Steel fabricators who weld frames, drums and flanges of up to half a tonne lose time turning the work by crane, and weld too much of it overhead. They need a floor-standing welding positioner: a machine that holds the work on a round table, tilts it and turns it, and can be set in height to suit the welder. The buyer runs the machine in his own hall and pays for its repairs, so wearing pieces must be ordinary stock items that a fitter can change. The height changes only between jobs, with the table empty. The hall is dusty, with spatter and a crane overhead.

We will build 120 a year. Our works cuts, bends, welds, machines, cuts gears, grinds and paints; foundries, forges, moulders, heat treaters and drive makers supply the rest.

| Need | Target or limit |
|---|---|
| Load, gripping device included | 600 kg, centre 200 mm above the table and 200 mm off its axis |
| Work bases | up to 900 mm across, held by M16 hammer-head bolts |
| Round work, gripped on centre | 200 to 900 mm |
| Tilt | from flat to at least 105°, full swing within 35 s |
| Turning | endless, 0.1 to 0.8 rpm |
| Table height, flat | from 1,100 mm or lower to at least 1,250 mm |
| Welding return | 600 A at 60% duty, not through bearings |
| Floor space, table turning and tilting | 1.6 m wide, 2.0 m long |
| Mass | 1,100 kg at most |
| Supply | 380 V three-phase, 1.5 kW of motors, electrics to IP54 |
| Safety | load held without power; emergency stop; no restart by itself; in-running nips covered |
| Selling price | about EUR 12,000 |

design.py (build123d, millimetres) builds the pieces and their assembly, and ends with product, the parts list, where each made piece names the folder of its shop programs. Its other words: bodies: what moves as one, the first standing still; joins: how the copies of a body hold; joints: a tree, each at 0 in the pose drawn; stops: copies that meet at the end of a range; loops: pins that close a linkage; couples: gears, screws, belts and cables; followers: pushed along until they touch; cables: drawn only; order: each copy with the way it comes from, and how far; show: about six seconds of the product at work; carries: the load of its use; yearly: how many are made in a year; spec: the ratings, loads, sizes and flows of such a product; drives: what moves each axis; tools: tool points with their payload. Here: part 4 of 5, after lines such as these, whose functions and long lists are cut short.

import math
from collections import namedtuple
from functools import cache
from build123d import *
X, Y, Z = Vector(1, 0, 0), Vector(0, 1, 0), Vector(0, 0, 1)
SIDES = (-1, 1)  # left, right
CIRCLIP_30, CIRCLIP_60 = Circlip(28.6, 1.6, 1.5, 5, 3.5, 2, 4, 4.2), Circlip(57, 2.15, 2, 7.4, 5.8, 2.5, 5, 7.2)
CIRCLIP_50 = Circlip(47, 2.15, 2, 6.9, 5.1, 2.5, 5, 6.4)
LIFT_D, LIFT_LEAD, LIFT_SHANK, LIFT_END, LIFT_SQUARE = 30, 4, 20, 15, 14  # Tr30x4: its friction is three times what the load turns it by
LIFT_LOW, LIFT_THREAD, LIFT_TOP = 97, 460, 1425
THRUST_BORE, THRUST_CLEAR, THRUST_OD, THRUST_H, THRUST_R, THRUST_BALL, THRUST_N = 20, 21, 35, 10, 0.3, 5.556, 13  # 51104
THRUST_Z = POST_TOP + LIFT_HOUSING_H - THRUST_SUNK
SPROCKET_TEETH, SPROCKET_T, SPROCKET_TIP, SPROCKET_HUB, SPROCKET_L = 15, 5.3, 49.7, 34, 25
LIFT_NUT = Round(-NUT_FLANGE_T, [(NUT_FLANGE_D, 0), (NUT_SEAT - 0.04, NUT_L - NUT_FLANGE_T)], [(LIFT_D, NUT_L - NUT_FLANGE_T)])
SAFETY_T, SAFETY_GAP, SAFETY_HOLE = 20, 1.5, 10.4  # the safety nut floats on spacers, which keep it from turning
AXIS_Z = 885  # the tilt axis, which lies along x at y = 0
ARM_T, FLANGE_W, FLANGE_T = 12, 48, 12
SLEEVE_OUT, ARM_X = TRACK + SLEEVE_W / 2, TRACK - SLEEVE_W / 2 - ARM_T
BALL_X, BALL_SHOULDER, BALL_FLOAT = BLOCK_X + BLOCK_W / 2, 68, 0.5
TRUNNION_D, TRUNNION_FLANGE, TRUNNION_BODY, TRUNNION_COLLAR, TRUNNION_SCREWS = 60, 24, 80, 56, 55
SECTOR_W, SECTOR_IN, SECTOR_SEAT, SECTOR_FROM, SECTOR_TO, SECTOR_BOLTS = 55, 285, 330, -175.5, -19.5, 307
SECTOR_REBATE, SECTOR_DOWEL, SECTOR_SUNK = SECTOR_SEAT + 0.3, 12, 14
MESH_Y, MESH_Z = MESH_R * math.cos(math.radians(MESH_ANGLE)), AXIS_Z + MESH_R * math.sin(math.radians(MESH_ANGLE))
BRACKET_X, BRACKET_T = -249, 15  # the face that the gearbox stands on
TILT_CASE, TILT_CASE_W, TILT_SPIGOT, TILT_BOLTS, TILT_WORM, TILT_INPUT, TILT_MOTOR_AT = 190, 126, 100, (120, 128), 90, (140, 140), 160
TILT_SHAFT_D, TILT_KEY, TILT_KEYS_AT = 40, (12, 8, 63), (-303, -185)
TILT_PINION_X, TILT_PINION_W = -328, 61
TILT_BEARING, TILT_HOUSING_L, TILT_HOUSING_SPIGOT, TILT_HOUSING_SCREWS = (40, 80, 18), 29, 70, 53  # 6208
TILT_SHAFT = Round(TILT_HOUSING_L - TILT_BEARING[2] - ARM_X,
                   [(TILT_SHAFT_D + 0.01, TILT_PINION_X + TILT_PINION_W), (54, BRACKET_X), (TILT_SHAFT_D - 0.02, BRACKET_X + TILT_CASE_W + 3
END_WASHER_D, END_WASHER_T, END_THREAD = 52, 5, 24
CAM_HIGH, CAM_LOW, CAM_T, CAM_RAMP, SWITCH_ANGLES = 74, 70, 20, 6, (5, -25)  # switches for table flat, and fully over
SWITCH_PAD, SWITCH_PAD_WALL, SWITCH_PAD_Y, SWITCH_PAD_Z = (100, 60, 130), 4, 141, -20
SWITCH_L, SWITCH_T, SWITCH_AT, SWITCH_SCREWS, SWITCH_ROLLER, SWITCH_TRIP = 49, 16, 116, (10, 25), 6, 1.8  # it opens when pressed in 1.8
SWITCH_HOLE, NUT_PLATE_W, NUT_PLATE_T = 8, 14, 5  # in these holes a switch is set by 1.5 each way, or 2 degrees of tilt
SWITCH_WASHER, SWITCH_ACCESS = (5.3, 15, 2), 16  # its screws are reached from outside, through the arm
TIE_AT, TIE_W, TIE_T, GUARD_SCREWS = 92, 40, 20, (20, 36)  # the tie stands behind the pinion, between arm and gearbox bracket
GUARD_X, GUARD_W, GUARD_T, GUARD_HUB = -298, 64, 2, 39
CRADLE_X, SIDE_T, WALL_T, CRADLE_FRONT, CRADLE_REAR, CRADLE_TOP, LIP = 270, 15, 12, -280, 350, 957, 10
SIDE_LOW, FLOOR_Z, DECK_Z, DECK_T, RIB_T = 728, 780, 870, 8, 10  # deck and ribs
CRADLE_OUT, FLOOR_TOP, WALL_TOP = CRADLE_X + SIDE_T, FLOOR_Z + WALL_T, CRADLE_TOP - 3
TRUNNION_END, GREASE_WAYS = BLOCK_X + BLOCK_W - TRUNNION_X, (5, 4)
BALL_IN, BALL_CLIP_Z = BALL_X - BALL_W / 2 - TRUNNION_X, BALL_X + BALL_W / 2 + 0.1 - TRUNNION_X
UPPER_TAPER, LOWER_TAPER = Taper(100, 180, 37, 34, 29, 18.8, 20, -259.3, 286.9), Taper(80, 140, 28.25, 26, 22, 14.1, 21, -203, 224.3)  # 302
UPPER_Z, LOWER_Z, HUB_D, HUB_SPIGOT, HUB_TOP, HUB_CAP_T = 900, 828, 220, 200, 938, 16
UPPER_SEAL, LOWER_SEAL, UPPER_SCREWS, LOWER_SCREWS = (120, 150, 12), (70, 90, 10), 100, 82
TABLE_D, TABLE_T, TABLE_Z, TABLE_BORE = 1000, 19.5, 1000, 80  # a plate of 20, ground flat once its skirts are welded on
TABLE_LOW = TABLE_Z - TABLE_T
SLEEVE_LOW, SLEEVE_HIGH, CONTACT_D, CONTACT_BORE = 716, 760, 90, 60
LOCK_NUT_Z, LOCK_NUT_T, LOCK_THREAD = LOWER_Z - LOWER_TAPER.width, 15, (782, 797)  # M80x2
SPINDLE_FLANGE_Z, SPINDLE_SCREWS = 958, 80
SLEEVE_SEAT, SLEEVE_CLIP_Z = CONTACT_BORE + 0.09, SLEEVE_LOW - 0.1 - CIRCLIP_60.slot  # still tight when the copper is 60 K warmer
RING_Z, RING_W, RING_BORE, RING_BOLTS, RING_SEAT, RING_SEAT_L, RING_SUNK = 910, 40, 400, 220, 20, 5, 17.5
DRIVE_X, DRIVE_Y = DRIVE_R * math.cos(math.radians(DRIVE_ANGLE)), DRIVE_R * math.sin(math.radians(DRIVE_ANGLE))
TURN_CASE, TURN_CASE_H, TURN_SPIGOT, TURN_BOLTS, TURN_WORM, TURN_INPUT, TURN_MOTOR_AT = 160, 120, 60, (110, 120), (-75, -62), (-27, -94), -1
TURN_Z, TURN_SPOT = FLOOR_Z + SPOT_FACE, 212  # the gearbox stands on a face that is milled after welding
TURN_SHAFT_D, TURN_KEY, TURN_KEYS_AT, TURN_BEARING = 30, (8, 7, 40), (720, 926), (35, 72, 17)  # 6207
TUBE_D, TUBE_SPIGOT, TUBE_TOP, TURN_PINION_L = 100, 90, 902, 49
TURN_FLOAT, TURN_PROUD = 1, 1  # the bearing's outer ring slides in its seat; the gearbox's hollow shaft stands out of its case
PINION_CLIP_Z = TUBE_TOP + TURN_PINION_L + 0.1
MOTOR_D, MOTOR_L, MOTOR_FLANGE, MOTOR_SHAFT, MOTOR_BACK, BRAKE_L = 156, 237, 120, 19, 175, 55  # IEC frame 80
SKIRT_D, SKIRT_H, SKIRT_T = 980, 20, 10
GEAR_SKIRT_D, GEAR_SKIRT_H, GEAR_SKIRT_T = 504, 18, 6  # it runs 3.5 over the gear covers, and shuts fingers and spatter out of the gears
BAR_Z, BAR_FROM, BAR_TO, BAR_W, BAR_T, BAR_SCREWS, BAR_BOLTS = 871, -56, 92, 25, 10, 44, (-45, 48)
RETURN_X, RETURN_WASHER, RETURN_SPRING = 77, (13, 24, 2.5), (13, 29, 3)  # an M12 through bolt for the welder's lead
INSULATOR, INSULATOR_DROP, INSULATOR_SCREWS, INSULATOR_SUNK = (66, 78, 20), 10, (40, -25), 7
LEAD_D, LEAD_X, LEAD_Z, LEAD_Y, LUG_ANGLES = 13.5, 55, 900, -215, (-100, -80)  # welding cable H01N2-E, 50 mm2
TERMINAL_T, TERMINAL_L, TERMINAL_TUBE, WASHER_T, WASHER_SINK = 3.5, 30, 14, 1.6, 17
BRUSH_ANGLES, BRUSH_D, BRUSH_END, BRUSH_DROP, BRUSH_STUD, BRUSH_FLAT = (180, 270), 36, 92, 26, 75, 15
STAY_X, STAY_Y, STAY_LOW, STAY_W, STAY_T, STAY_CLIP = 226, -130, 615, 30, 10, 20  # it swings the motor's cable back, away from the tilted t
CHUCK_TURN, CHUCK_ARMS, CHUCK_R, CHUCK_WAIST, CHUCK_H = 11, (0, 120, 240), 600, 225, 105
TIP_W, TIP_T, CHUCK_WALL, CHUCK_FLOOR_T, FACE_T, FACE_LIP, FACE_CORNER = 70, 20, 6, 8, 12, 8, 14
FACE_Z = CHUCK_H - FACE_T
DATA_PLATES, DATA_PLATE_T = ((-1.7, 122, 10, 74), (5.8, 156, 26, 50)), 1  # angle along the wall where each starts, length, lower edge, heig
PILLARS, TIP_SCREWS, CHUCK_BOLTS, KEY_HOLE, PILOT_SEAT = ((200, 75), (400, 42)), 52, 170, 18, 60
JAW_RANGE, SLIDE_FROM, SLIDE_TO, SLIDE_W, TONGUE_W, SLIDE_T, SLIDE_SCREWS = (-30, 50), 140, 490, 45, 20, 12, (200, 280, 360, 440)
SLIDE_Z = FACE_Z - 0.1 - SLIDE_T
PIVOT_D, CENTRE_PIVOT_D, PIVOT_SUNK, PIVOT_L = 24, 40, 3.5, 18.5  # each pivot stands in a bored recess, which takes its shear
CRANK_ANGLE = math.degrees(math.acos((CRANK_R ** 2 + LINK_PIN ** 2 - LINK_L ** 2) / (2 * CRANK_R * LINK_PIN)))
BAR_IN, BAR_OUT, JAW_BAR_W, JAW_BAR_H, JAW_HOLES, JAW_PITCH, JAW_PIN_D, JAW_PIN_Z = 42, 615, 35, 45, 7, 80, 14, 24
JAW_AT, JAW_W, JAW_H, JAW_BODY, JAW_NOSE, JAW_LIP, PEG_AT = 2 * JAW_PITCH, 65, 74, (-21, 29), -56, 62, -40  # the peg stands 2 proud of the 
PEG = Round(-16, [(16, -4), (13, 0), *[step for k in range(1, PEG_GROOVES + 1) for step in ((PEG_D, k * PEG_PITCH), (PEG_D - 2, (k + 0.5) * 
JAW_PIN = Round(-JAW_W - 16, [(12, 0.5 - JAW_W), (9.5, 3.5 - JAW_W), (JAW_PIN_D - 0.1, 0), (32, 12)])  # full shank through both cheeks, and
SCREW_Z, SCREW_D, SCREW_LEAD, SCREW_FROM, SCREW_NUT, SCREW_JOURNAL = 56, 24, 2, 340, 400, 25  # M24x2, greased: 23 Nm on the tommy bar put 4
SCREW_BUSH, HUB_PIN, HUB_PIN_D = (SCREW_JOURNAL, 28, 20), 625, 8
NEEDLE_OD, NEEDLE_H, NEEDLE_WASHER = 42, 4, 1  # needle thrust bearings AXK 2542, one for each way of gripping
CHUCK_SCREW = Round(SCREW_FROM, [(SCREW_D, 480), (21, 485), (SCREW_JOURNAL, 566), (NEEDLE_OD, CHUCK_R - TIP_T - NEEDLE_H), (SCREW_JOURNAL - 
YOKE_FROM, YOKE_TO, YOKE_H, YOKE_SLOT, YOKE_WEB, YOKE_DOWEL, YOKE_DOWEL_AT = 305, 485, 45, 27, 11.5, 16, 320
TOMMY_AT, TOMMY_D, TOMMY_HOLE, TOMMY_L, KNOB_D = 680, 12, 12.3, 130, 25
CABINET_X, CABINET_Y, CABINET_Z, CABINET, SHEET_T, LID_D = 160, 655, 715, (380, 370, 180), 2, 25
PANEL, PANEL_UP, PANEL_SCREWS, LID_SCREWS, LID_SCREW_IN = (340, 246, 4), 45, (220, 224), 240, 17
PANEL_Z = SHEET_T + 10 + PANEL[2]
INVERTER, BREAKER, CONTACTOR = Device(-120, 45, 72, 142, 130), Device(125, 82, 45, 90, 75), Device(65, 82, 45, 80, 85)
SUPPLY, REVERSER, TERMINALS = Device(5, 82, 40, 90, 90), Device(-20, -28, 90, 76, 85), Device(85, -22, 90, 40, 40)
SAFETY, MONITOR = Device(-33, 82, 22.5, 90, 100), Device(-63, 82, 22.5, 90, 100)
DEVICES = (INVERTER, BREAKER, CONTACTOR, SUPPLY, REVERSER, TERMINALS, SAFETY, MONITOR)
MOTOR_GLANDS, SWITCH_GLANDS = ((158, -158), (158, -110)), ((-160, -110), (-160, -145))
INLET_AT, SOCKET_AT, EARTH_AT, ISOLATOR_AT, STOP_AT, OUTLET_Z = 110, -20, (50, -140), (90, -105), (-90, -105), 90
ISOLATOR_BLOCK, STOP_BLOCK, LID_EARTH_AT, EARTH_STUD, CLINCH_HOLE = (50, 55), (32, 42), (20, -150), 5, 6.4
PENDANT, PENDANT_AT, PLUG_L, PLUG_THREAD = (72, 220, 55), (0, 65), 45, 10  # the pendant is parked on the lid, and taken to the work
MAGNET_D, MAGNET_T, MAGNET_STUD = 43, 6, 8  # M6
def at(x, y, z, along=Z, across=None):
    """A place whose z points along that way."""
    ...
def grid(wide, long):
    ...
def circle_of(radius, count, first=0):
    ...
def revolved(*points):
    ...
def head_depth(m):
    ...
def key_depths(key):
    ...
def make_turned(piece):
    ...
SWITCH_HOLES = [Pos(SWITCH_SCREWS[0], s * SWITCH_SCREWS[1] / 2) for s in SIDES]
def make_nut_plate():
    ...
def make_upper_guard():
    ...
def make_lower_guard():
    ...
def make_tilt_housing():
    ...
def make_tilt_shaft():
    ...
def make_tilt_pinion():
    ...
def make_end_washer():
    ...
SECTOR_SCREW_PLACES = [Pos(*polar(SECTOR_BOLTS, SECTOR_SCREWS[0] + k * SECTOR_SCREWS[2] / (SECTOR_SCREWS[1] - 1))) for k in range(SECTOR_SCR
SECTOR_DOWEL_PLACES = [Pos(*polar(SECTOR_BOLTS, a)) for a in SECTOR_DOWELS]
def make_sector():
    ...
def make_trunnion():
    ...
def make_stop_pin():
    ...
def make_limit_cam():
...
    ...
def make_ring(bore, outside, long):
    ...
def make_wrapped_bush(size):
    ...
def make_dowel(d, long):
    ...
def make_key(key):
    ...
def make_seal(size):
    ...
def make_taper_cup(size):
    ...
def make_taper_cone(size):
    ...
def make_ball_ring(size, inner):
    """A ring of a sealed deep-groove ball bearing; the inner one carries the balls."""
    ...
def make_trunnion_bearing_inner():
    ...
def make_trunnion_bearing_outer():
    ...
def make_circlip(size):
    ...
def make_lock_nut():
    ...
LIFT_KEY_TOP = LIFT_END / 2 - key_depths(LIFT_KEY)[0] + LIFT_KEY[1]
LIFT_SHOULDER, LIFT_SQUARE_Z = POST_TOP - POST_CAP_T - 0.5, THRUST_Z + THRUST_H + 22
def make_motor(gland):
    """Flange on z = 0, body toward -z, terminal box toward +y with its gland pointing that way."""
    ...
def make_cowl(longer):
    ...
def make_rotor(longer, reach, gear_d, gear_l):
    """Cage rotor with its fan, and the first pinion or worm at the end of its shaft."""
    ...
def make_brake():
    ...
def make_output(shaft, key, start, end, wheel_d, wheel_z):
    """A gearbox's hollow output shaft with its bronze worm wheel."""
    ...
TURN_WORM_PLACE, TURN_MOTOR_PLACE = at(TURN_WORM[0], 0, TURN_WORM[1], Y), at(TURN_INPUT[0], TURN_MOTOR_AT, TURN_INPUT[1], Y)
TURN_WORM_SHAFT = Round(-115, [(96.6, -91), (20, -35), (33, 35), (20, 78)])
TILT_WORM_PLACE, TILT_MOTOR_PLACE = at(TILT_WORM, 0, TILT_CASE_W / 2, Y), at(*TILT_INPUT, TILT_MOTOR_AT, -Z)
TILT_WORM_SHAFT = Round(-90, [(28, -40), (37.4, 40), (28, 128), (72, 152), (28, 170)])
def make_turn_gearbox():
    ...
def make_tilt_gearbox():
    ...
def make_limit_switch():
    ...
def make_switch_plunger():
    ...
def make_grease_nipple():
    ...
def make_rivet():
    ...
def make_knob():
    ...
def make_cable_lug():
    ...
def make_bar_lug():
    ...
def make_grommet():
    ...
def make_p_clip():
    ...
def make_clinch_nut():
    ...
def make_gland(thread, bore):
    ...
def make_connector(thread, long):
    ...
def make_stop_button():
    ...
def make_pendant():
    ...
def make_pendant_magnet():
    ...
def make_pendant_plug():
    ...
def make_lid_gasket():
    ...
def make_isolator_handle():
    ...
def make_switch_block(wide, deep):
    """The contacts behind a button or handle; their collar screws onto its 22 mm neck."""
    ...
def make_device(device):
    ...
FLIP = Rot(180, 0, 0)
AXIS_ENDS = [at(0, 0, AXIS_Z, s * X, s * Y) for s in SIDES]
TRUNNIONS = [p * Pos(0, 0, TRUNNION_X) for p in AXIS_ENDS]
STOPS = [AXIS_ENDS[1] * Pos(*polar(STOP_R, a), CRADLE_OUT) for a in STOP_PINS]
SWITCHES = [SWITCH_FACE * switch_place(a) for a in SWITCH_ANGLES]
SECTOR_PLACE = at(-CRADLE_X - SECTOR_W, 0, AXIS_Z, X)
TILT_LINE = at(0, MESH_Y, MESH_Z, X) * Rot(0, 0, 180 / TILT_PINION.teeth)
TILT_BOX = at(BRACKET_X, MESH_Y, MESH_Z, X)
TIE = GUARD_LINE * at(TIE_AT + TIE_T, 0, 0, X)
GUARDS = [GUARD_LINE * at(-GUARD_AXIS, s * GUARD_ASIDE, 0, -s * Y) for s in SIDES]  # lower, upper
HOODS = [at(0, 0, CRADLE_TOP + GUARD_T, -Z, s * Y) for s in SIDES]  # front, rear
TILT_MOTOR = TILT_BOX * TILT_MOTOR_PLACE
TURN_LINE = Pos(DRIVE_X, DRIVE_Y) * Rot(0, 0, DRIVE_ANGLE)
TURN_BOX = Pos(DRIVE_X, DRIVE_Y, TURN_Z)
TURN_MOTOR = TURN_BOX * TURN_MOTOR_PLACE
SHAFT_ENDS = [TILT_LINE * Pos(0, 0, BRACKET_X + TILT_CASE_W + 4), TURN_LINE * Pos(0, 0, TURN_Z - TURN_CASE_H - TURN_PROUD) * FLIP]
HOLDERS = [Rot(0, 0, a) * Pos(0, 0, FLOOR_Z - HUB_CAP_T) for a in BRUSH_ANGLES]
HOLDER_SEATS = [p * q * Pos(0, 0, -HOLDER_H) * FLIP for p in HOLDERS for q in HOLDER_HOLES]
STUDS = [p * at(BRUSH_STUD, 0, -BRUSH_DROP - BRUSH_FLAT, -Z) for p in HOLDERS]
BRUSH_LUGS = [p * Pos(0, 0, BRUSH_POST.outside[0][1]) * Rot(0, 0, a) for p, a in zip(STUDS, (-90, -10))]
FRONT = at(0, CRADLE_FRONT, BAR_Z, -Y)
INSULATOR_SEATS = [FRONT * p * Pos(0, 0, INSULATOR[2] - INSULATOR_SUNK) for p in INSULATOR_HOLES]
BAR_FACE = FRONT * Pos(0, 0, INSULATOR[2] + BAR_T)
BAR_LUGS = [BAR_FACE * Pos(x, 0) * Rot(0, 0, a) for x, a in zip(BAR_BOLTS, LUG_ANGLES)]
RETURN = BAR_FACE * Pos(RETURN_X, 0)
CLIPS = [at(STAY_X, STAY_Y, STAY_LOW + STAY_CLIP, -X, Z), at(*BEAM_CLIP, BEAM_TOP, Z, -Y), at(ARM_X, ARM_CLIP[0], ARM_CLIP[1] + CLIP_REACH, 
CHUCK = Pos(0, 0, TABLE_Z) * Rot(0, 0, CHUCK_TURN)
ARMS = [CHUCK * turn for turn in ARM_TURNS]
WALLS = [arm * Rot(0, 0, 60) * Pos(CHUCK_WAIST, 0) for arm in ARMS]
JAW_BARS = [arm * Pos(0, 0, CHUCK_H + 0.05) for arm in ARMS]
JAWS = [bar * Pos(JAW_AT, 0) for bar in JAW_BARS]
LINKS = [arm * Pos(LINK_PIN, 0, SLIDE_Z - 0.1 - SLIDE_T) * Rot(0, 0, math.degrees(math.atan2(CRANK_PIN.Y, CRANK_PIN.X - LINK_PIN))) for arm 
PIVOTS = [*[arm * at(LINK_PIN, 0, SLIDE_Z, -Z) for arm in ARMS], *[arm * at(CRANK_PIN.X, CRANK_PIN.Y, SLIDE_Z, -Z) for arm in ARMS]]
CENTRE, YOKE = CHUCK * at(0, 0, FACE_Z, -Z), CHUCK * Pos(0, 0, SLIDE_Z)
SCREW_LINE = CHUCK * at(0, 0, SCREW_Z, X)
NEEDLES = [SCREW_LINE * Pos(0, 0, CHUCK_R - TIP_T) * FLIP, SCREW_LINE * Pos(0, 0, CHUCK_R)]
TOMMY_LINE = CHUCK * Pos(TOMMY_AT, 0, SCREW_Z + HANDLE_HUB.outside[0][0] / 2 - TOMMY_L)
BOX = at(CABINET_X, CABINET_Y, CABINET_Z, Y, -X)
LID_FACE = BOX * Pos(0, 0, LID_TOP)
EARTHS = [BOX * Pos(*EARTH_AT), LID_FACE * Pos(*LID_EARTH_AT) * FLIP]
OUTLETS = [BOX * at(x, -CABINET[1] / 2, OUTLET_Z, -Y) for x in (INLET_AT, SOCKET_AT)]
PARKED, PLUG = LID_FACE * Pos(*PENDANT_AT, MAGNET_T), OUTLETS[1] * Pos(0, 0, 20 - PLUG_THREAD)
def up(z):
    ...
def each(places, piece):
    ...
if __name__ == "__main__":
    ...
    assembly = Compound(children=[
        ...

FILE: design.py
        *each([p * up(BALL_X) for p in AXIS_ENDS], make_trunnion_bearing_outer()),  # Trunnion bearing outer
        *each([p * up(BALL_X) for p in AXIS_ENDS], make_trunnion_bearing_inner()),  # Trunnion bearing inner
        *each([p * up(BALL_CLIP_Z) for p in TRUNNIONS], make_circlip(CIRCLIP_50)),  # Trunnion circlip
        *each(SWITCHES, make_limit_switch()),  # Limit switch
        *each([p * Pos(r - SWITCH_AT, 0, -SWITCH_T / 2) for p, r in zip(SWITCHES, (CAM_LOW + SWITCH_TRIP, CAM_LOW))], make_switch_plunger()),  # Switch plunger
        *each([p * q * up(SWITCH_PAD_WALL) for p in SWITCHES for q in SWITCH_HOLES], make_ring(*SWITCH_WASHER)),  # Switch washer
        *each([p * q * up(SWITCH_PAD_WALL + SWITCH_WASHER[2]) for p in SWITCHES for q in SWITCH_HOLES], make_cap_screw(5, 30)),  # Switch screw
        *each([p * up(-SWITCH_T - NUT_PLATE_T) for p in SWITCHES], make_nut_plate()),  # Nut plate

        at(-ARM_X, MESH_Y, MESH_Z, X) * make_tilt_housing(),  # Tilt housing-1
        *each([at(-ARM_X - ARM_T, MESH_Y, MESH_Z, -X) * p for p in circle_of(TILT_HOUSING_SCREWS, 4, 45)], make_flat_screw(8, 30)),  # Tilt housing screw
        TILT_LINE * up(TILT_SHAFT.start) * make_ball_ring(TILT_BEARING, False),  # Tilt bearing outer-1
        TILT_LINE * up(TILT_SHAFT.start) * make_ball_ring(TILT_BEARING, True),  # Tilt bearing inner-1
        TILT_LINE * make_tilt_shaft(),  # Tilt shaft-1
        *each([TILT_LINE * Pos(TILT_SHAFT_D / 2 - key_depths(TILT_KEY)[0], 0, z) for z in TILT_KEYS_AT], make_key(TILT_KEY)),  # Tilt key
        TILT_LINE * up(TILT_PINION_X) * make_tilt_pinion(),  # Tilt pinion-1
        GUARDS[0] * make_lower_guard(),  # Lower guard-1
        GUARDS[1] * make_upper_guard(),  # Upper guard-1
        *each([TIE * p * up(GUARD_T) for p in grid(*GUARD_SCREWS)], make_cap_screw(6, 12)),  # Guard screw
        TILT_BOX * make_tilt_gearbox(),  # Tilt gearbox-1
        TILT_LINE * up(BRACKET_X) * make_output(TILT_SHAFT_D, TILT_KEY, 0, TILT_CASE_W + 4, 142, TILT_CASE_W / 2),  # Tilt worm wheel-1
        TILT_BOX * TILT_WORM_PLACE * make_turned(TILT_WORM_SHAFT),  # Tilt worm-1
        TILT_MOTOR * make_motor(-X),  # Tilt motor-1
        TILT_MOTOR * make_rotor(BRAKE_L, 122, 27.4, 50),  # Tilt rotor-1
        TILT_MOTOR * make_brake(),  # Tilt brake-1
        TILT_MOTOR * make_cowl(BRAKE_L),  # Tilt cowl-1
        *each([TILT_BOX * p * up(TILT_CASE_W) for p in grid(*TILT_BOLTS)], make_cap_screw(12, 140)),  # Tilt gearbox screw
        *each(SHAFT_ENDS, make_end_washer()),  # End washer
        *each([p * up(END_WASHER_T) for p in SHAFT_ENDS], make_cap_screw(10, 25)),  # End screw

        at(-CRADLE_OUT, 0, AXIS_Z, X) * make_left_side(),  # Left side-1
        at(CRADLE_X, 0, AXIS_Z, X) * make_right_side(),  # Right side-1
        at(0, CRADLE_FRONT, FLOOR_TOP, -Y) * make_front_wall(),  # Front wall-1
        at(0, CRADLE_REAR, FLOOR_TOP, Y, -X) * make_rear_wall(),  # Rear wall-1
        up(FLOOR_Z) * make_cradle_floor(),  # Cradle floor-1
        up(DECK_Z) * make_deck(),  # Deck-1
        *each([Rot(0, 0, a) * at(HUB_D / 2, 0, FLOOR_TOP, -Y) for a in (0, 90, 180, 270)], make_rib()),  # Rib
        up(0) * make_hub(),  # Hub-1
        Pos(DRIVE_X, DRIVE_Y) * make_drive_tube(),  # Drive tube-1
        Pos(STAY_X, STAY_Y, STAY_LOW) * make_cable_stay(),  # Cable stay-1
        SECTOR_PLACE * make_sector(),  # Sector-1
        *each([SECTOR_PLACE * p * up(SECTOR_SUNK) * FLIP for p in SECTOR_SCREW_PLACES], make_cap_screw(12, 40)),  # Sector screw
        *each([SECTOR_PLACE * p * up(SECTOR_W - 50) for p in SECTOR_DOWEL_PLACES], make_dowel(SECTOR_DOWEL, 50)),  # Sector dowel
        *each(TRUNNIONS, make_trunnion()),  # Trunnion
        *each([p * up(TRUNNION_FLANGE - head_depth(12)) * q for p in TRUNNIONS for q in circle_of(TRUNNION_SCREWS, 6)], make_cap_screw(12, 25)),  # Trunnion screw
        *each([p * up(TRUNNION_END) for p in TRUNNIONS], make_grease_nipple()),  # Grease nipple
        TRUNNIONS[1] * up(TRUNNION_FLANGE) * make_limit_cam(),  # Limit cam-1
        *each([TRUNNIONS[1] * up(TRUNNION_FLANGE + CAM_T) * p for p in circle_of(TRUNNION_SCREWS, 2, 90)], make_cap_screw(6, 35)),  # Cam screw
        *each(STOPS, make_stop_pin()),  # Stop pin
        up(UPPER_Z) * make_taper_cup(UPPER_TAPER),  # Upper cup-1
        up(UPPER_Z) * make_taper_cone(UPPER_TAPER),  # Upper cone-1
        up(LOWER_Z) * FLIP * make_taper_cup(LOWER_TAPER),  # Lower cup-1
        up(LOWER_Z) * FLIP * make_taper_cone(LOWER_TAPER),  # Lower cone-1
        up(HUB_TOP) * make_upper_cap(),  # Upper cap-1
        up(FLOOR_Z) * FLIP * make_lower_cap(),  # Lower cap-1
        up(HUB_TOP + HUB_CAP_T) * FLIP * make_seal(UPPER_SEAL),  # Upper seal-1
        up(FLOOR_Z - LOWER_SEAL[2]) * make_seal(LOWER_SEAL),  # Lower seal-1
        *each([up(HUB_TOP + HUB_CAP_T - head_depth(8)) * p for p in circle_of(UPPER_SCREWS, 6)], make_cap_screw(8, 20)),  # Upper cap screw
        *each([up(FLOOR_Z - HUB_CAP_T + head_depth(8)) * FLIP * p for p in circle_of(LOWER_SCREWS, 4, 45)], make_cap_screw(8, 20)),  # Lower cap screw
        up(0) * make_spindle(),  # Spindle-1
        up(LOCK_NUT_Z) * FLIP * make_lock_nut(),  # Spindle nut-1
        up(SLEEVE_LOW) * make_contact_sleeve(),  # Contact sleeve-1
        up(SLEEVE_CLIP_Z) * make_circlip(CIRCLIP_60),  # Sleeve circlip-1

        TURN_LINE * up(TUBE_TOP - TURN_BEARING[2]) * make_ball_ring(TURN_BEARING, False),  # Turn bearing outer-1
        TURN_LINE * up(TUBE_TOP - TURN_BEARING[2]) * make_ball_ring(TURN_BEARING, True),  # Turn bearing inner-1
        TURN_LINE * make_turn_shaft(),  # Turn shaft-1
        *each([TURN_LINE * Pos(TURN_SHAFT_D / 2 - key_depths(TURN_KEY)[0], 0, z) for z in TURN_KEYS_AT], make_key(TURN_KEY)),  # Turn key
        TURN_LINE * up(TUBE_TOP) * make_turn_pinion(),  # Turn pinion-1
        TURN_LINE * up(PINION_CLIP_Z) * make_circlip(CIRCLIP_30),  # Pinion circlip-1
        TURN_BOX * make_turn_gearbox(),  # Turn gearbox-1
        TURN_LINE * up(TURN_Z) * make_output(TURN_SHAFT_D, TURN_KEY, -TURN_CASE_H - TURN_PROUD, 0, 116.4, TURN_WORM[1]),  # Turn worm wheel-1
        TURN_BOX * TURN_WORM_PLACE * make_turned(TURN_WORM_SHAFT),  # Turn worm-1
        TURN_MOTOR * make_motor(X),  # Turn motor-1
        TURN_MOTOR * make_rotor(BRAKE_L, 80, 18.4, 26),  # Turn rotor-1
        TURN_MOTOR * make_brake(),  # Turn brake-1
        TURN_MOTOR * make_cowl(BRAKE_L),  # Turn cowl-1
        *each([TURN_BOX * p * up(-TURN_CASE_H) * FLIP for p in grid(*TURN_BOLTS)], make_cap_screw(10, 130)),  # Turn gearbox screw
        HOODS[0] * make_front_gear_cover(),  # Front gear cover-1
        HOODS[1] * make_rear_gear_cover(),  # Rear gear cover-1
        *each([p * q for p, reach in zip(HOODS, HOOD_REACHES) for q in hood_holes(reach)], make_cap_screw(6, 12)),  # Gear cover screw

        *each(HOLDERS, make_brush_holder()),  # Brush holder
        *each([p * at(0, 0, -BRUSH_DROP, X) for p in HOLDERS], make_brush()),  # Brush
        *each([p * at(BRUSH_END, 0, -BRUSH_DROP, X) for p in HOLDERS], make_brush_spring()),  # Brush spring

        *each(HOLDER_SEATS, make_ring(6.4, 12, WASHER_T)),  # Holder washer
        *each([p * up(WASHER_T) for p in HOLDER_SEATS], make_cap_screw(6, 60)),  # Holder screw
        *each(STUDS, make_brush_post()),  # Brush post
        *each(BRUSH_LUGS, make_cable_lug()),  # Cable lug
        *each(BAR_LUGS, make_bar_lug()),  # Bar lug
        *each([p * up(TERMINAL_T) for p in BRUSH_LUGS], make_hex_bolt(8, 30)),  # Brush bolt
        FRONT * make_insulator(),  # Insulator-1
        *each(INSULATOR_SEATS, make_ring(8.4, 16, WASHER_T)),  # Insulator washer
        *each([p * up(WASHER_T) for p in INSULATOR_SEATS], make_cap_screw(8, 25)),  # Insulator screw
        FRONT * up(INSULATOR[2]) * make_bus_bar(),  # Bus bar-1
        *each([BAR_FACE * p for p in BAR_HOLES], make_cap_screw(6, 25)),  # Bar screw
        RETURN * up(-BAR_T) * FLIP * make_hex_bolt(12, 35),  # Return bolt-1
        RETURN * make_ring(*RETURN_WASHER),  # Return washer-1
        RETURN * up(RETURN_WASHER[2]) * make_ring(*RETURN_SPRING),  # Return spring washer-1
        RETURN * up(RETURN_WASHER[2] + RETURN_SPRING[2]) * make_nut(12, 18, 10.8),  # Return nut-1
        *each([p * up(TERMINAL_T) for p in BAR_LUGS], make_hex_bolt(8, 16)),  # Bar bolt
        *each([p for s in SIDES for p in (at(s * LEAD_X, CRADLE_FRONT, LEAD_Z, -Y), at(s * LEAD_X, LEAD_Y, FLOOR_Z, -Z))], make_grommet()),  # Grommet
        *each(CLIPS, make_p_clip()),  # Cable clip
        *each([p * up(2) for p in CLIPS], make_cap_screw(6, 12)),  # Clip screw

        up(TABLE_LOW) * make_table(),  # Table-1
        up(TABLE_LOW - SKIRT_H / 2) * make_skirt(),  # Skirt-1
        up(TABLE_LOW - GEAR_SKIRT_H) * make_gear_skirt(),  # Gear skirt-1
        *each([up(TABLE_Z - head_depth(12)) * p for p in circle_of(SPINDLE_SCREWS, 8, 22.5)], make_cap_screw(12, 25)),  # Table screw
        up(RING_Z) * make_ring_gear(),  # Ring gear-1
        *each([up(RING_Z + RING_W) * p for p in RING_PLACES], make_ring_spacer()),  # Ring spacer
        *each([up(RING_Z + RING_SUNK) * p * FLIP for p in RING_PLACES], make_cap_screw(12, 70)),  # Ring screw
        *each([up(TABLE_Z + CHUCK_FLOOR_T) * p for p in circle_of(CHUCK_BOLTS, 4)], make_cap_screw(16, 25)),  # Chuck bolt

        CHUCK * make_chuck_floor(),  # Chuck floor-1
        *each(WALLS[:2], make_chuck_wall()),  # Chuck wall
        WALLS[2] * make_plate_wall(),  # Plate wall-1
        ARMS[0] * Pos(CHUCK_R - TIP_T / 2, 0) * make_screw_tip(),  # Screw tip-1
        *each([p * Pos(CHUCK_R - TIP_T / 2, 0) for p in ARMS[1:]], make_chuck_tip()),  # Chuck tip
        *each([CHUCK * p * up(CHUCK_FLOOR_T) for p in PILLAR_PLACES], make_pillar()),  # Pillar
        CHUCK * make_chuck_pilot(),  # Chuck pilot-1
        WALLS[2] * make_type_plate(),  # Type plate-1
        *each([WALLS[2] * p * up(DATA_PLATE_T) for p in RIVETS], make_rivet()),  # Plate rivet
        WALLS[2] * make_load_plate(),  # Load plate-1
        CHUCK * up(FACE_Z) * make_chuck_face(),  # Chuck face-1
        *each([CHUCK * p * up(CHUCK_H) for p in PILLAR_PLACES], make_flat_screw(10, 25)),  # Face screw
        *each([arm * p * up(CHUCK_H) for arm in ARMS for p in TIP_HOLES], make_flat_screw(6, 20)),  # Tip screw
        *each([p * up(SLIDE_Z) for p in ARMS], make_jaw_slide()),  # Jaw slide
        *each(JAW_BARS, make_jaw_bar()),  # Jaw bar
        *each([p * at(x, 0, SLIDE_Z + head_depth(10), -Z) for p, count in zip(ARMS, (2, 4, 4)) for x in SLIDE_SCREWS[:count]], make_cap_screw(10, 30)),  # Slide screw
        YOKE * make_nut_yoke(),  # Nut yoke-1
        YOKE * Pos(YOKE_DOWEL_AT, 0, 0.5 - YOKE_WEB) * make_dowel(YOKE_DOWEL, 24),  # Yoke dowel-1
        *each([YOKE * at(x, 0, -YOKE_WEB, -Z) for x in SLIDE_SCREWS[2:]], make_flat_screw(10, 50)),  # Yoke screw
        *each(JAWS, make_jaw()),  # Jaw
        *each([p * Pos(PEG_AT, 0, JAW_LIP) for p in JAWS], make_jaw_peg()),  # Jaw peg
        *each([p * at(0, -JAW_W / 2, JAW_PIN_Z, -Y) for p in JAWS], make_jaw_pin()),  # Jaw pin
        *each([p * at(0, JAW_W / 2, JAW_PIN_Z, Y) for p in JAWS], make_nylon_nut()),  # Jaw pin nut
        CHUCK * up(SLIDE_Z) * Rot(0, 0, CRANK_ANGLE) * make_spider(),  # Spider-1
        *each(LINKS, make_link()),  # Link
        *each(PIVOTS, make_pivot()),  # Pivot
        *each([p * up(PIVOT_L) for p in PIVOTS], make_cap_screw(10, 30)),  # Pivot screw
        CENTRE * make_centre_pivot(),  # Centre pivot-1
        CENTRE * up(PIVOT_L) * make_cap_screw(12, 30),  # Centre screw-1
        SCREW_LINE * make_chuck_screw(),  # Chuck screw-1
        SCREW_LINE * up(CHUCK_R - TIP_T) * make_wrapped_bush(SCREW_BUSH),  # Screw bush-1
        *each(NEEDLES, make_ring(SCREW_JOURNAL + 0.1, NEEDLE_OD, NEEDLE_WASHER)),  # Needle washer
        *each([p * up(NEEDLE_WASHER) for p in NEEDLES], make_ring(SCREW_JOURNAL, NEEDLE_OD, NEEDLE_H - NEEDLE_WASHER)),  # Needle cage
        CHUCK * Pos(SCREW_NUT, 0, SCREW_Z) * make_chuck_nut(),  # Chuck nut-1
        SCREW_LINE * make_handle_hub(),  # Handle hub-1
        CHUCK * at(HUB_PIN, -25, SCREW_Z, Y) * make_dowel(HUB_PIN_D, 50),  # Hub pin-1
        TOMMY_LINE * make_tommy_bar(),  # Tommy bar-1
        *each([TOMMY_LINE * up(TOMMY_L), TOMMY_LINE * FLIP], make_knob()),  # Knob

        BOX * make_cabinet(),  # Cabinet-1
        BOX * up(CABINET[2] - SHEET_T) * make_cabinet_rim(),  # Cabinet rim-1
        LID_FACE * FLIP * make_lid(),  # Lid-1
        LID_FACE * up(-SHEET_T) * make_lid_gasket(),  # Lid gasket-1
        *each([LID_FACE * at(a * LID_SCREWS / 2, b * LID[1] / 2, -LID_SCREW_IN, b * Y) for b in SIDES for a in SIDES], make_cap_screw(5, 10)),  # Lid screw
        *each([LID_FACE * at(a * LID_SCREWS / 2, b * (CABINET[1] / 2 - SHEET_T), -LID_SCREW_IN, -b * Y) for b in SIDES for a in SIDES], make_clinch_nut()),  # Lid nut
        *each([BOX * p * up(SHEET_T) for p in panel_screws()], make_panel_spacer()),  # Panel spacer
        BOX * up(PANEL_Z - PANEL[2]) * make_panel(),  # Panel-1
        *each([BOX * p * up(PANEL_Z) for p in panel_screws()], make_cap_screw(8, 25)),  # Panel screw
        BOX * up(PANEL_Z) * make_device(INVERTER),  # Inverter-1
        BOX * up(PANEL_Z) * make_device(BREAKER),  # Breaker-1
        BOX * up(PANEL_Z) * make_device(CONTACTOR),  # Main contactor-1
        BOX * up(PANEL_Z) * make_device(SUPPLY),  # Control supply-1
        BOX * up(PANEL_Z) * make_device(REVERSER),  # Reversing contactor-1
        BOX * up(PANEL_Z) * make_device(TERMINALS),  # Terminal strip-1
        BOX * up(PANEL_Z) * make_device(SAFETY),  # Safety relay-1
        BOX * up(PANEL_Z) * make_device(MONITOR),  # Motor monitor-1
        *each([BOX * p * up(PANEL_Z + 3) for device in DEVICES for p in device_screws(device)], make_cap_screw(4, 8)),  # Device screw
        *each([BOX * Pos(*p) * FLIP for p in MOTOR_GLANDS], make_gland(25, 14.5)),  # Motor gland
        *each([BOX * Pos(*p, SHEET_T) for p in MOTOR_GLANDS], make_nut(25, 30, 3.5)),  # Motor gland nut
        *each([BOX * Pos(*p) * FLIP for p in SWITCH_GLANDS], make_gland(12, 6.5)),  # Switch gland
        *each([BOX * Pos(*p, SHEET_T) for p in SWITCH_GLANDS], make_nut(12, 15, 2.8)),  # Switch gland nut
        OUTLETS[0] * make_connector(32, 34),  # Mains inlet-1
        OUTLETS[0] * up(-SHEET_T) * FLIP * make_nut(32, 36, 4),  # Inlet nut-1
        OUTLETS[1] * make_connector(20, 20),  # Pendant socket-1
        OUTLETS[1] * up(-SHEET_T) * FLIP * make_nut(20, 24, 3),  # Socket nut-1
        *each(EARTHS, revolved((0, 0), (2.5, 0), (2.5, 11.4), (1.9, 12), (0, 12))),  # Earth stud
        *each([p * up(SHEET_T) for p in EARTHS], make_ring(5.3, 10, 0.6)),  # Earth washer
        *each([p * up(SHEET_T + 0.6) for p in EARTHS], make_ring(5.3, 12, 1)),  # Earth terminal
        *each([p * up(SHEET_T + 1.6) for p in EARTHS], make_nut(5, 8, 4.7)),  # Earth nut
        LID_FACE * Pos(*ISOLATOR_AT) * make_isolator_handle(),  # Isolator handle-1
        LID_FACE * Pos(*ISOLATOR_AT, -SHEET_T) * make_switch_block(*ISOLATOR_BLOCK),  # Isolator-1
        LID_FACE * Pos(*STOP_AT) * make_stop_button(),  # Stop button-1
        LID_FACE * Pos(*STOP_AT, -SHEET_T) * make_switch_block(*STOP_BLOCK),  # Stop contacts-1
        PARKED * make_pendant(),  # Pendant-1
        PARKED * make_pendant_magnet(),  # Pendant magnet-1
        PLUG * make_pendant_plug(),  # Pendant plug-1
    ])


# Materials, finishes and counts

S235, S355, C45, CRMO, BRONZE = "mild steel S235", "structural steel S355", "steel C45", "alloy steel 42CrMo4", "phosphor bronze"
FREE_CUTTING, SHEET, PHENOLIC, ALUMINIUM = "free-cutting steel 11SMnPb30", "steel DC01", "phenolic laminate", "aluminium 5052-H32"
BLUE, MOTOR_BLUE, BARE, BLACK, ZINC, GREY = "#1f7fe0 paint", "#24559e paint", "steel", "blackened steel", "zinc steel", "light grey plastic"
MADE = {  # count, material, finish
    "Rail": (2, S355, BLUE), "Nose plate": (2, S235, BLUE), "Rail end": (2, S235, BLUE), "Foot pad": (4, S235, BLUE),
    "Cross member": (1, S355, BLUE), "Cross plate": (1, S235, BLUE), "Chain duct": (1, S355, BLUE), "Lifting lug": (2, S235, BLUE),
    "Earth tab": (1, S235, BLUE), "Cover frame": (2, S235, BLUE), "Sprocket cover": (2, S235, BLUE), "Post foot": (2, S235, BLUE),
    "Post": (2, S355, BLUE), "Track": (4, S355, BARE), "Post head": (2, S235, BLUE), "Post cap": (2, S355, BLUE),
    "Lifting eye": (2, S235, BLUE), "Lift housing": (2, C45, BLUE), "Nut carrier": (2, S355, BLUE),
    "Safety nut": (2, BRONZE, "bronze"), "Nut spacer": (12, FREE_CUTTING, BARE),
    "Foot bearing": (2, S235, BLACK), "Chain bed": (1, S235, BARE), "Chain shoe": (1, BRONZE, "bronze"),
    "Left arm": (1, S355, BLUE), "Right arm": (1, S355, BLUE), "Arm flange": (2, S235, BLUE), "Sleeve plate": (2, S355, BLUE),
    "Shroud": (4, S235, BLUE), "Beam": (1, S355, BLUE), "Axle boss": (4, S355, BLUE), "Saddle": (2, S355, BLUE),
    "Gearbox bracket": (1, S355, BLUE), "Stand": (2, S235, BLUE), "Switch pad": (1, S235, BLUE), "Stop bar": (1, S355, BLUE),
    "Bracket tie": (1, S235, BLUE), "Upper guard": (1, SHEET, BLUE), "Lower guard": (1, SHEET, BLUE), "Nut plate": (2, S235, BLACK),
    "Keeper": (4, BRONZE, "bronze"), "Axle": (4, CRMO, BLACK), "Roller": (4, C45, BARE), "Roller spacer": (8, FREE_CUTTING, BARE),
    "Bearing cap": (2, S355, BLUE),
    "Tilt housing": (1, S355, BLUE), "Tilt shaft": (1, CRMO, BARE), "Tilt pinion": (1, CRMO, BARE), "End washer": (2, S235, BLACK),
    "Left side": (1, S355, BLUE), "Right side": (1, S355, BLUE), "Front wall": (1, S235, BLUE), "Rear wall": (1, S235, BLUE),
    "Cradle floor": (1, S235, BLUE), "Deck": (1, S235, BLUE), "Rib": (4, S235, BLUE), "Hub": (1, S355, BLUE), "Drive tube": (1, S355, BLUE),
    "Sector": (1, C45, BARE), "Trunnion": (2, CRMO, BARE), "Limit cam": (1, S235, BLACK), "Stop pin": (2, S355, BARE), "Cable stay": (1, S235, BLUE),
    "Upper cap": (1, S235, BLACK), "Lower cap": (1, S235, BLACK), "Spindle": (1, C45, BARE), "Contact sleeve": (1, "copper", "copper"),
    "Turn shaft": (1, CRMO, BARE), "Turn pinion": (1, CRMO, BARE), "Front gear cover": (1, SHEET, BLUE), "Rear gear cover": (1, SHEET, BLUE),
    "Brush holder": (2, PHENOLIC, "black plastic"), "Brush spring": (2, "spring steel", BARE),
    "Brush post": (2, "brass C360", "brass"), "Insulator": (1, PHENOLIC, "black plastic"), "Bus bar": (1, "copper", "copper"),
    "Table": (1, S355, BARE), "Skirt": (1, S235, BLUE), "Gear skirt": (1, S235, BLUE), "Ring gear": (1, C45, BARE), "Ring spacer": (8, C45, BARE),
    "Chuck floor": (1, S235, BLUE), "Chuck wall": (2, S235, BLUE), "Plate wall": (1, S235, BLUE), "Screw tip": (1, S235, BLUE), "Chuck tip": (2, S235, BLUE),
    "Pillar": (12, S235, BLUE), "Chuck pilot": (1, C45, BARE), "Type plate": (1, ALUMINIUM, "aluminium"), "Load plate": (1, "brass C260", "brass"),
    "Chuck face": (1, S355, BARE), "Jaw slide": (3, C45, BARE), "Jaw bar": (3, C45, BLACK), "Jaw": (3, C45, BLACK), "Jaw peg": (3, C45, BLACK),
    "Jaw pin": (3, C45, BARE), "Spider": (1, S355, BARE), "Link": (3, S355, BARE), "Pivot": (6, BRONZE, "bronze"), "Centre pivot": (1, BRONZE, "bronze"),
    "Chuck screw": (1, CRMO, BARE), "Chuck nut": (1, BRONZE, "bronze"), "Nut yoke": (1, C45, BARE), "Handle hub": (1, C45, BARE), "Tommy bar": (1, C45, BARE),
    "Cabinet": (1, SHEET, BLUE), "Cabinet rim": (1, SHEET, BLUE), "Lid": (1, SHEET, BLUE), "Panel": (1, "galvanised steel DX51D", ZINC), "Panel spacer": (4, FREE_CUTTING, ZINC),
}
STANDARD = {  # count, standard, finish
    "Cover screw": (8, "ISO4762 M8x25", BLACK), "Post cap screw": (8, "ISO4762 M10x25", BLACK), "Lift lock nut": (4, "ISO4035 M20x1.5", BLACK),
    "Sprocket set screw": (2, "ISO4026 M5x8", BLACK), "Keeper screw": (8, "ISO4762 M8x16", BLACK), "Axle screw": (4, "ISO4762 M8x25", BLACK),
    "Carrier screw": (8, "ISO4762 M10x30", BLACK), "Bearing cap screw": (4, "ISO4762 M16x45", BLACK), "Switch screw": (4, "ISO4762 M5x30", BLACK),
    "Tilt housing screw": (4, "ISO10642 M8x30", BLACK), "Tilt gearbox screw": (4, "ISO4762 M12x140", BLACK), "End screw": (2, "ISO4762 M10x25", BLACK),
    "Sector screw": (7, "ISO4762 M12x40", BLACK), "Sector dowel": (2, "ISO2338 12x50", BARE), "Trunnion screw": (12, "ISO4762 M12x25", BLACK),
    "Cam screw": (2, "ISO4762 M6x35", BLACK), "Upper cap screw": (6, "ISO4762 M8x20", BLACK), "Lower cap screw": (4, "ISO4762 M8x20", BLACK),
    "Turn gearbox screw": (4, "ISO4762 M10x130", BLACK), "Holder screw": (4, "ISO4762 M6x60", BLACK), "Brush bolt": (2, "ISO4017 M8x30", "brass"),
    "Holder washer": (4, "ISO7089 M6", ZINC), "Insulator washer": (2, "ISO7089 M8", ZINC),
    "Insulator screw": (2, "ISO4762 M8x25", BLACK), "Bar screw": (2, "ISO4762 M6x25", BLACK), "Return washer": (1, "ISO7089 M12", "brass"),
    "Return bolt": (1, "ISO4017 M12x35", "brass"), "Return nut": (1, "ISO4032 M12", "brass"), "Foot screw": (4, "ISO4762 M8x20", BLACK),
    "Bar bolt": (2, "ISO4017 M8x16", "brass"), "Clip screw": (3, "ISO4762 M6x12", BLACK), "Table screw": (8, "ISO4762 M12x25", BLACK),
    "Ring screw": (8, "ISO4762 M12x70", BLACK), "Chuck bolt": (4, "ISO4762 M16x25", BLACK), "Face screw": (12, "ISO10642 M10x25", BARE),
    "Tip screw": (6, "ISO10642 M6x20", BARE), "Slide screw": (10, "ISO4762 M10x30", BLACK), "Pivot screw": (6, "ISO4762 M10x30", BLACK),
    "Lift nut screw": (12, "ISO4762 M6x50", BLACK), "Nut washer": (12, "ISO7089 M6", ZINC), "Guard screw": (4, "ISO4762 M6x12", BLACK), "Gear cover screw": (4, "ISO4762 M6x12", BLACK),
    "Centre screw": (1, "ISO4762 M12x30", BLACK), "Yoke screw": (2, "ISO10642 M10x50", BLACK), "Yoke dowel": (1, "ISO2338 16x24", BARE),
    "Shoe screw": (1, "ISO4762 M10x25", BLACK), "Jaw pin nut": (3, "ISO7040 M12", ZINC),
    "Lid screw": (4, "ISO4762 M5x10", ZINC), "Panel screw": (4, "ISO4762 M8x25", ZINC),
    "Device screw": (16, "ISO4762 M4x8", ZINC), "Lid nut": (4, "CLINCH M5", ZINC), "Earth stud": (2, "STUD M5x12", ZINC), "Earth nut": (2, "ISO4032 M5", ZINC),
}
TILT_UNIT = "double worm gearbox 400:1, hollow shaft 40, with brake motor IEC 80, 380 V 0.75 kW 1400 rpm, brake 8 Nm"
TURN_UNIT = "helical worm gearbox 262.5:1, hollow shaft 30, with brake motor IEC 80, 380 V 0.75 kW 1400 rpm, brake 8 Nm with 24 V coil"
THRUST_UNIT, SWITCH_UNIT = "thrust ball bearing 51104, 20 x 35 x 10", "limit switch with roller plunger, IP67, 24 V 3 A"
UPPER_UNIT, LOWER_UNIT = "taper roller bearing 30220, 100 x 180 x 37", "taper roller bearing 30216, 80 x 140 x 28.25"
TILT_BALL_UNIT, TURN_BALL_UNIT = "ball bearing 6208-2RS, 40 x 80 x 18", "ball bearing 6207-2RS, 35 x 72 x 17"
TRUNNION_UNIT, NEEDLE_UNIT = "spherical plain bearing GE 50 ES-2RS, 50 x 75 x 35", "needle thrust bearing AXK 2542 with two washers, 25 x 42 x 4"
UNITS = {  # count, name as sold, material, finish, grams
    "Lift screw": (2, "trapezoidal lead screw Tr30x4 x 1328, ends machined", C45, BARE, 5200),
    "Lift nut": (2, "flanged trapezoidal nut Tr30x4, 38 x 46, flange 62", BRONZE, "bronze", 410), "Lift bush": (4, "wrapped composite bush 20 x 23 x 15", "steel", "bronze", 12),
    "Thrust housing washer": (2, THRUST_UNIT, "steel", BARE, 14), "Thrust balls": (2, THRUST_UNIT, "steel", BARE, 10),
    "Thrust shaft washer": (2, THRUST_UNIT, "steel", BARE, 15),
    "Sprocket": (2, "sprocket 06B-1, 15 teeth, bore 15 with keyway", C45, BARE, 160), "Sprocket key": (2, "parallel key DIN 6885 A 5 x 5 x 20", C45, BARE, 4),
    "Chain": (1, "roller chain 06B-1, 210 pitches, with connecting link", "steel", BLACK, 820),
    "Roller bush": (4, "wrapped composite bush 35 x 39 x 50", "steel", "bronze", 90), "Screw bush": (1, "wrapped composite bush 25 x 28 x 20", "steel", "bronze", 19),
    "Limit switch": (2, SWITCH_UNIT, "zinc", "black paint", 140), "Switch plunger": (2, SWITCH_UNIT, "steel", BARE, 20),
    "Tilt bearing outer": (1, TILT_BALL_UNIT, "steel", BARE, 180), "Tilt bearing inner": (1, TILT_BALL_UNIT, "steel", BARE, 190),
    "Tilt key": (2, "parallel key DIN 6885 A 12 x 8 x 63", C45, BARE, 45), "Turn key": (2, "parallel key DIN 6885 A 8 x 7 x 40", C45, BARE, 17),
    "Tilt gearbox": (1, TILT_UNIT, "aluminium", "#a9a4a6 paint", 10500), "Tilt worm wheel": (1, TILT_UNIT, "bronze", "bronze", 4800),
    "Tilt worm": (1, TILT_UNIT, "steel", BARE, 2100), "Tilt motor": (1, TILT_UNIT, "aluminium", MOTOR_BLUE, 8360),
    "Tilt rotor": (1, TILT_UNIT, "steel", BARE, 3900), "Tilt brake": (1, TILT_UNIT, "steel", ZINC, 1500), "Tilt cowl": (1, TILT_UNIT, "steel", MOTOR_BLUE, 450),
    "Turn gearbox": (1, TURN_UNIT, "aluminium", MOTOR_BLUE, 7000), "Turn worm wheel": (1, TURN_UNIT, "bronze", "bronze", 3000),
    "Turn worm": (1, TURN_UNIT, "steel", BARE, 1900), "Turn motor": (1, TURN_UNIT, "aluminium", MOTOR_BLUE, 8360),
    "Turn rotor": (1, TURN_UNIT, "steel", BARE, 3900), "Turn brake": (1, TURN_UNIT, "steel", ZINC, 1500), "Turn cowl": (1, TURN_UNIT, "steel", MOTOR_BLUE, 450),
    "Turn bearing outer": (1, TURN_BALL_UNIT, "steel", BARE, 140), "Turn bearing inner": (1, TURN_BALL_UNIT, "steel", BARE, 150),
    "Upper cup": (1, UPPER_UNIT, "steel", BARE, 1220), "Upper cone": (1, UPPER_UNIT, "steel", BARE, 2480),
    "Lower cup": (1, LOWER_UNIT, "steel", BARE, 528), "Lower cone": (1, LOWER_UNIT, "steel", BARE, 1072),
    "Upper seal": (1, "shaft seal NBR 120 x 150 x 12", "rubber NBR", "black rubber", 110), "Lower seal": (1, "shaft seal NBR 70 x 90 x 10", "rubber NBR", "black rubber", 38),
    "Spindle nut": (1, "bearing lock nut KM16, M80x2", "steel", BARE, 400), "Grease nipple": (2, "grease nipple DIN 71412 A M6", "steel", ZINC, 3),
    "Pinion circlip": (1, "shaft circlip DIN 471 30 x 1.5, groove 28.6 x 1.6", "spring steel", BLACK, 3),
    "Sleeve circlip": (1, "shaft circlip DIN 471 60 x 2, groove 57 x 2.15", "spring steel", BLACK, 13),
    "Trunnion bearing outer": (2, TRUNNION_UNIT, "steel", BLACK, 250), "Trunnion bearing inner": (2, TRUNNION_UNIT, "steel", BLACK, 310),
    "Trunnion circlip": (2, "shaft circlip DIN 471 50 x 2, groove 47 x 2.15", "spring steel", BLACK, 10),
    "Needle washer": (2, NEEDLE_UNIT, "steel", BARE, 7), "Needle cage": (2, NEEDLE_UNIT, "steel", BARE, 14),
    "Shoe washer": (1, "large washer ISO 7093 M10", "steel", ZINC, 12), "Switch washer": (4, "heavy washer DIN 7349 M5", "steel", ZINC, 2.4),
    "Brush": (2, "copper-graphite earthing brush 36 x 50, 300 A, ground to a ring of 90, with M8 insert", "copper", "dark brown", 290),
    "Return spring washer": (1, "conical spring washer DIN 6796 M12, pressed flat", "spring steel", ZINC, 12),
    "Bar lug": (2, "tubular cable lug 50 mm2, M8, angled 90 degrees", "copper", "copper", 26),
    "Cable lug": (2, "tubular cable lug 50 mm2, M8", "copper", "copper", 20), "Grommet": (4, "rubber grommet 15 x 24 for a 12 mm wall", "rubber NBR", "black rubber", 5),
    "Cable clip": (3, "rubber-lined P-clip 14", "steel", BLACK, 12), "Plate rivet": (4, "round-head grooved pin ISO 8746 3 x 6", "steel", BLACK, 0.5),
    "Knob": (2, "ball knob DIN 319 C 25, M6", "bakelite", "black plastic", 11),
    "Inverter": (1, "frequency inverter 380 V 0.75 kW 2.4 A, with brake relay 24 V 2 A", "PC", "dark grey plastic", 1100), "Breaker": (1, "circuit breaker 3-pole 380 V 6.3 A", "PA6", GREY, 280),
    "Main contactor": (1, "contactor 3-pole 380 V 9 A, coil 24 V", "PA6", GREY, 330), "Control supply": (1, "power supply 380 V to 24 V 60 W", "PC", GREY, 400),
    "Reversing contactor": (1, "reversing contactor 380 V 9 A with overload relay 2.5 A and brake rectifier", "PA6", GREY, 820),
    "Terminal strip": (1, "terminal strip 18 x 2.5 mm2, 500 V 24 A", "PA6", GREY, 130),
    "Safety relay": (1, "safety relay 24 V 6 A, two channels, monitored manual reset", "PA6", "yellow plastic", 190),
    "Motor monitor": (1, "phase-sequence and true-power monitoring relay 380 V 5 A, latching, trips in 0.1 s", "PA6", GREY, 170),
    "Pendant": (1, "control pendant 24 V IP65 with emergency stop 2 NC, reset, 5 buttons, speed knob and coiled lead 5 m", "ABS", "yellow plastic", 650),
    "Pendant magnet": (1, "rubber-coated pot magnet 43 x 6 with M6 stud, 85 N", "neodymium magnet", "black rubber", 32),
    "Pendant plug": (1, "cable plug with M22 ring, keyed, 16 pins, 24 V 5 A", "brass", "nickel", 45),
    "Lid gasket": (1, "self-adhesive closed-cell EPDM foam gasket 12 x 6", "foam", "black rubber", 15),
    "Motor gland": (2, "cable gland M25x1.5", "PA6", "black plastic", 20), "Motor gland nut": (2, "gland lock nut M25x1.5", "brass", "nickel", 8),
    "Switch gland": (2, "cable gland M12x1.5", "PA6", "black plastic", 4), "Switch gland nut": (2, "gland lock nut M12x1.5", "brass", "nickel", 2),
    "Mains inlet": (1, "mains inlet socket M32, keyed, 5 pins, 380 V 16 A", "PA6", "black plastic", 60),
    "Inlet nut": (1, "gland lock nut M32x1.5", "brass", "nickel", 11),
    "Pendant socket": (1, "panel socket M20, keyed, 16 pins, 24 V 5 A", "brass", "nickel", 30), "Socket nut": (1, "gland lock nut M20x1.5", "brass", "nickel", 5),
    "Earth terminal": (2, "ring terminal M5 for 2.5 mm2, earth", "copper", "tin", 1), "Earth washer": (2, "toothed lock washer DIN 6798 A M5", "steel", ZINC, 0.3),
    "Hub pin": (1, "full-length grooved pin ISO 8740 8 x 50", "steel", BARE, 19),
    "Isolator handle": (1, "lockable isolator handle, 22 mm neck", "PA6", "red plastic", 70), "Isolator": (1, "isolator switch 3-pole 380 V 16 A", "PA6", GREY, 130),
    "Stop button": (1, "emergency stop button head 40 mm", "PA6", "red plastic", 35),
    "Stop contacts": (1, "emergency stop contact block 2 NC, 24 V 6 A", "PA6", "black plastic", 40),
}


def thread(male, d, pitch, start, end):
    along_z = lambda p: [0, 0, p] if isinstance(p, (int, float)) else list(p)
    return {"male": male, "d": d, "pitch": pitch, "from": along_z(start), "to": along_z(end)}


THREADS = {
    "Lift screw": [thread(True, LIFT_D, LIFT_LEAD, LIFT_THREAD, LIFT_SHOULDER), thread(True, LIFT_SHANK, 1.5, THRUST_Z + THRUST_H - 1, LIFT_SQUARE_Z)],
    "Lift nut": [thread(False, LIFT_D, LIFT_LEAD, LIFT_NUT.start, LIFT_NUT.inside[0][1])],
    "Safety nut": [thread(False, LIFT_D, LIFT_LEAD, 0, SAFETY_T)],
    "Sprocket": [thread(False, 5, 0.8, (SPROCKET_HUB / 2, 0, SPROCKET_L / 2), (LIFT_KEY_TOP, 0, SPROCKET_L / 2))],
    "Spindle": [thread(True, LOWER_TAPER.bore, 2, *LOCK_THREAD)], "Spindle nut": [thread(False, LOWER_TAPER.bore, 2, 0, LOCK_NUT_T)],
    "Grease nipple": [thread(True, 6, 1, 0, -5.5)], "Knob": [thread(False, 6, 1, 0, 12)],
    "Pendant": [thread(False, 6, 1, 0, MAGNET_STUD + 2)], "Pendant magnet": [thread(True, 6, 1, 0, MAGNET_STUD)],
    "Brush": [thread(False, 8, 1.25, (0, -BRUSH_FLAT, BRUSH_STUD), (0, 14 - BRUSH_FLAT, BRUSH_STUD))], "Pendant plug": [thread(False, 22, 1, 0, PLUG_THREAD)],
    "Jaw peg": [thread(True, 16, 2, PEG.start, PEG.outside[0][1])], "Jaw pin": [thread(True, 12, 1.75, JAW_PIN.start, JAW_PIN.outside[0][1])],
    "Jaw": [thread(False, 16, 2, (PEG_AT, 0, JAW_LIP), (PEG_AT, 0, JAW_BAR_H))],
    "Chuck screw": [thread(True, SCREW_D, SCREW_LEAD, SCREW_FROM, CHUCK_SCREW.outside[0][1])], "Chuck nut": [thread(False, SCREW_D, SCREW_LEAD, (-20, 0, 0), (20, 0, 0))],
    "Motor gland": [thread(True, 25, 1.5, 0, -9)], "Motor gland nut": [thread(False, 25, 1.5, 0, 3.5)],
    "Switch gland": [thread(True, 12, 1.5, 0, -9)], "Switch gland nut": [thread(False, 12, 1.5, 0, 2.8)],
    "Mains inlet": [thread(True, 32, 1.5, 0, -12)], "Inlet nut": [thread(False, 32, 1.5, 0, 4)],
    "Pendant socket": [thread(True, 20, 1.5, 0, -12), thread(True, 22, 1, 6, 20)], "Socket nut": [thread(False, 20, 1.5, 0, 3)],
    "Isolator handle": [thread(True, 22, 1, 0, -14)], "Isolator": [thread(False, 22, 1, 0, -14)],
    "Stop button": [thread(True, 22, 1, 0, -14)], "Stop contacts": [thread(False, 22, 1, 0, -14)],
}
PIECES = {
    **{name: {"folder": name.lower().replace(" ", "_"), "material": material, "finish": finish} for name, (_, material, finish) in MADE.items()},
    **{name: {"bought": standard, "finish": finish} for name, (_, standard, finish) in STANDARD.items()},
    **{name: {"bought": sold, "material": material, "finish": finish, "grams": grams} for name, (_, sold, material, finish, grams) in UNITS.items()},
}
for name, threads in THREADS.items():
    PIECES[name]["threads"] = threads


def copies(names):
    """'Rail, Post-2, Track-1-2' stands for every rail, the second post, and the first two tracks."""
    found = []
    for name, *numbers in (item.split("-") for item in names.split(", ")):
        first, last = (int(numbers[0]), int(numbers[-1])) if numbers else (1, (MADE | STANDARD | UNITS)[name][0])
        found += [f"{name}-{k}" for k in range(first, last + 1)]
    return found


def joined(how, *pairs):
    """Each pair of names; the copies of the shorter list are shared out in even runs over the longer."""
    joins = []
    for a, b in (map(copies, pair) for pair in pairs):
        count = max(len(a), len(b))
        joins += [[a[k * len(a) // count], b[k * len(b) // count], how] for k in range(count)]
    return joins
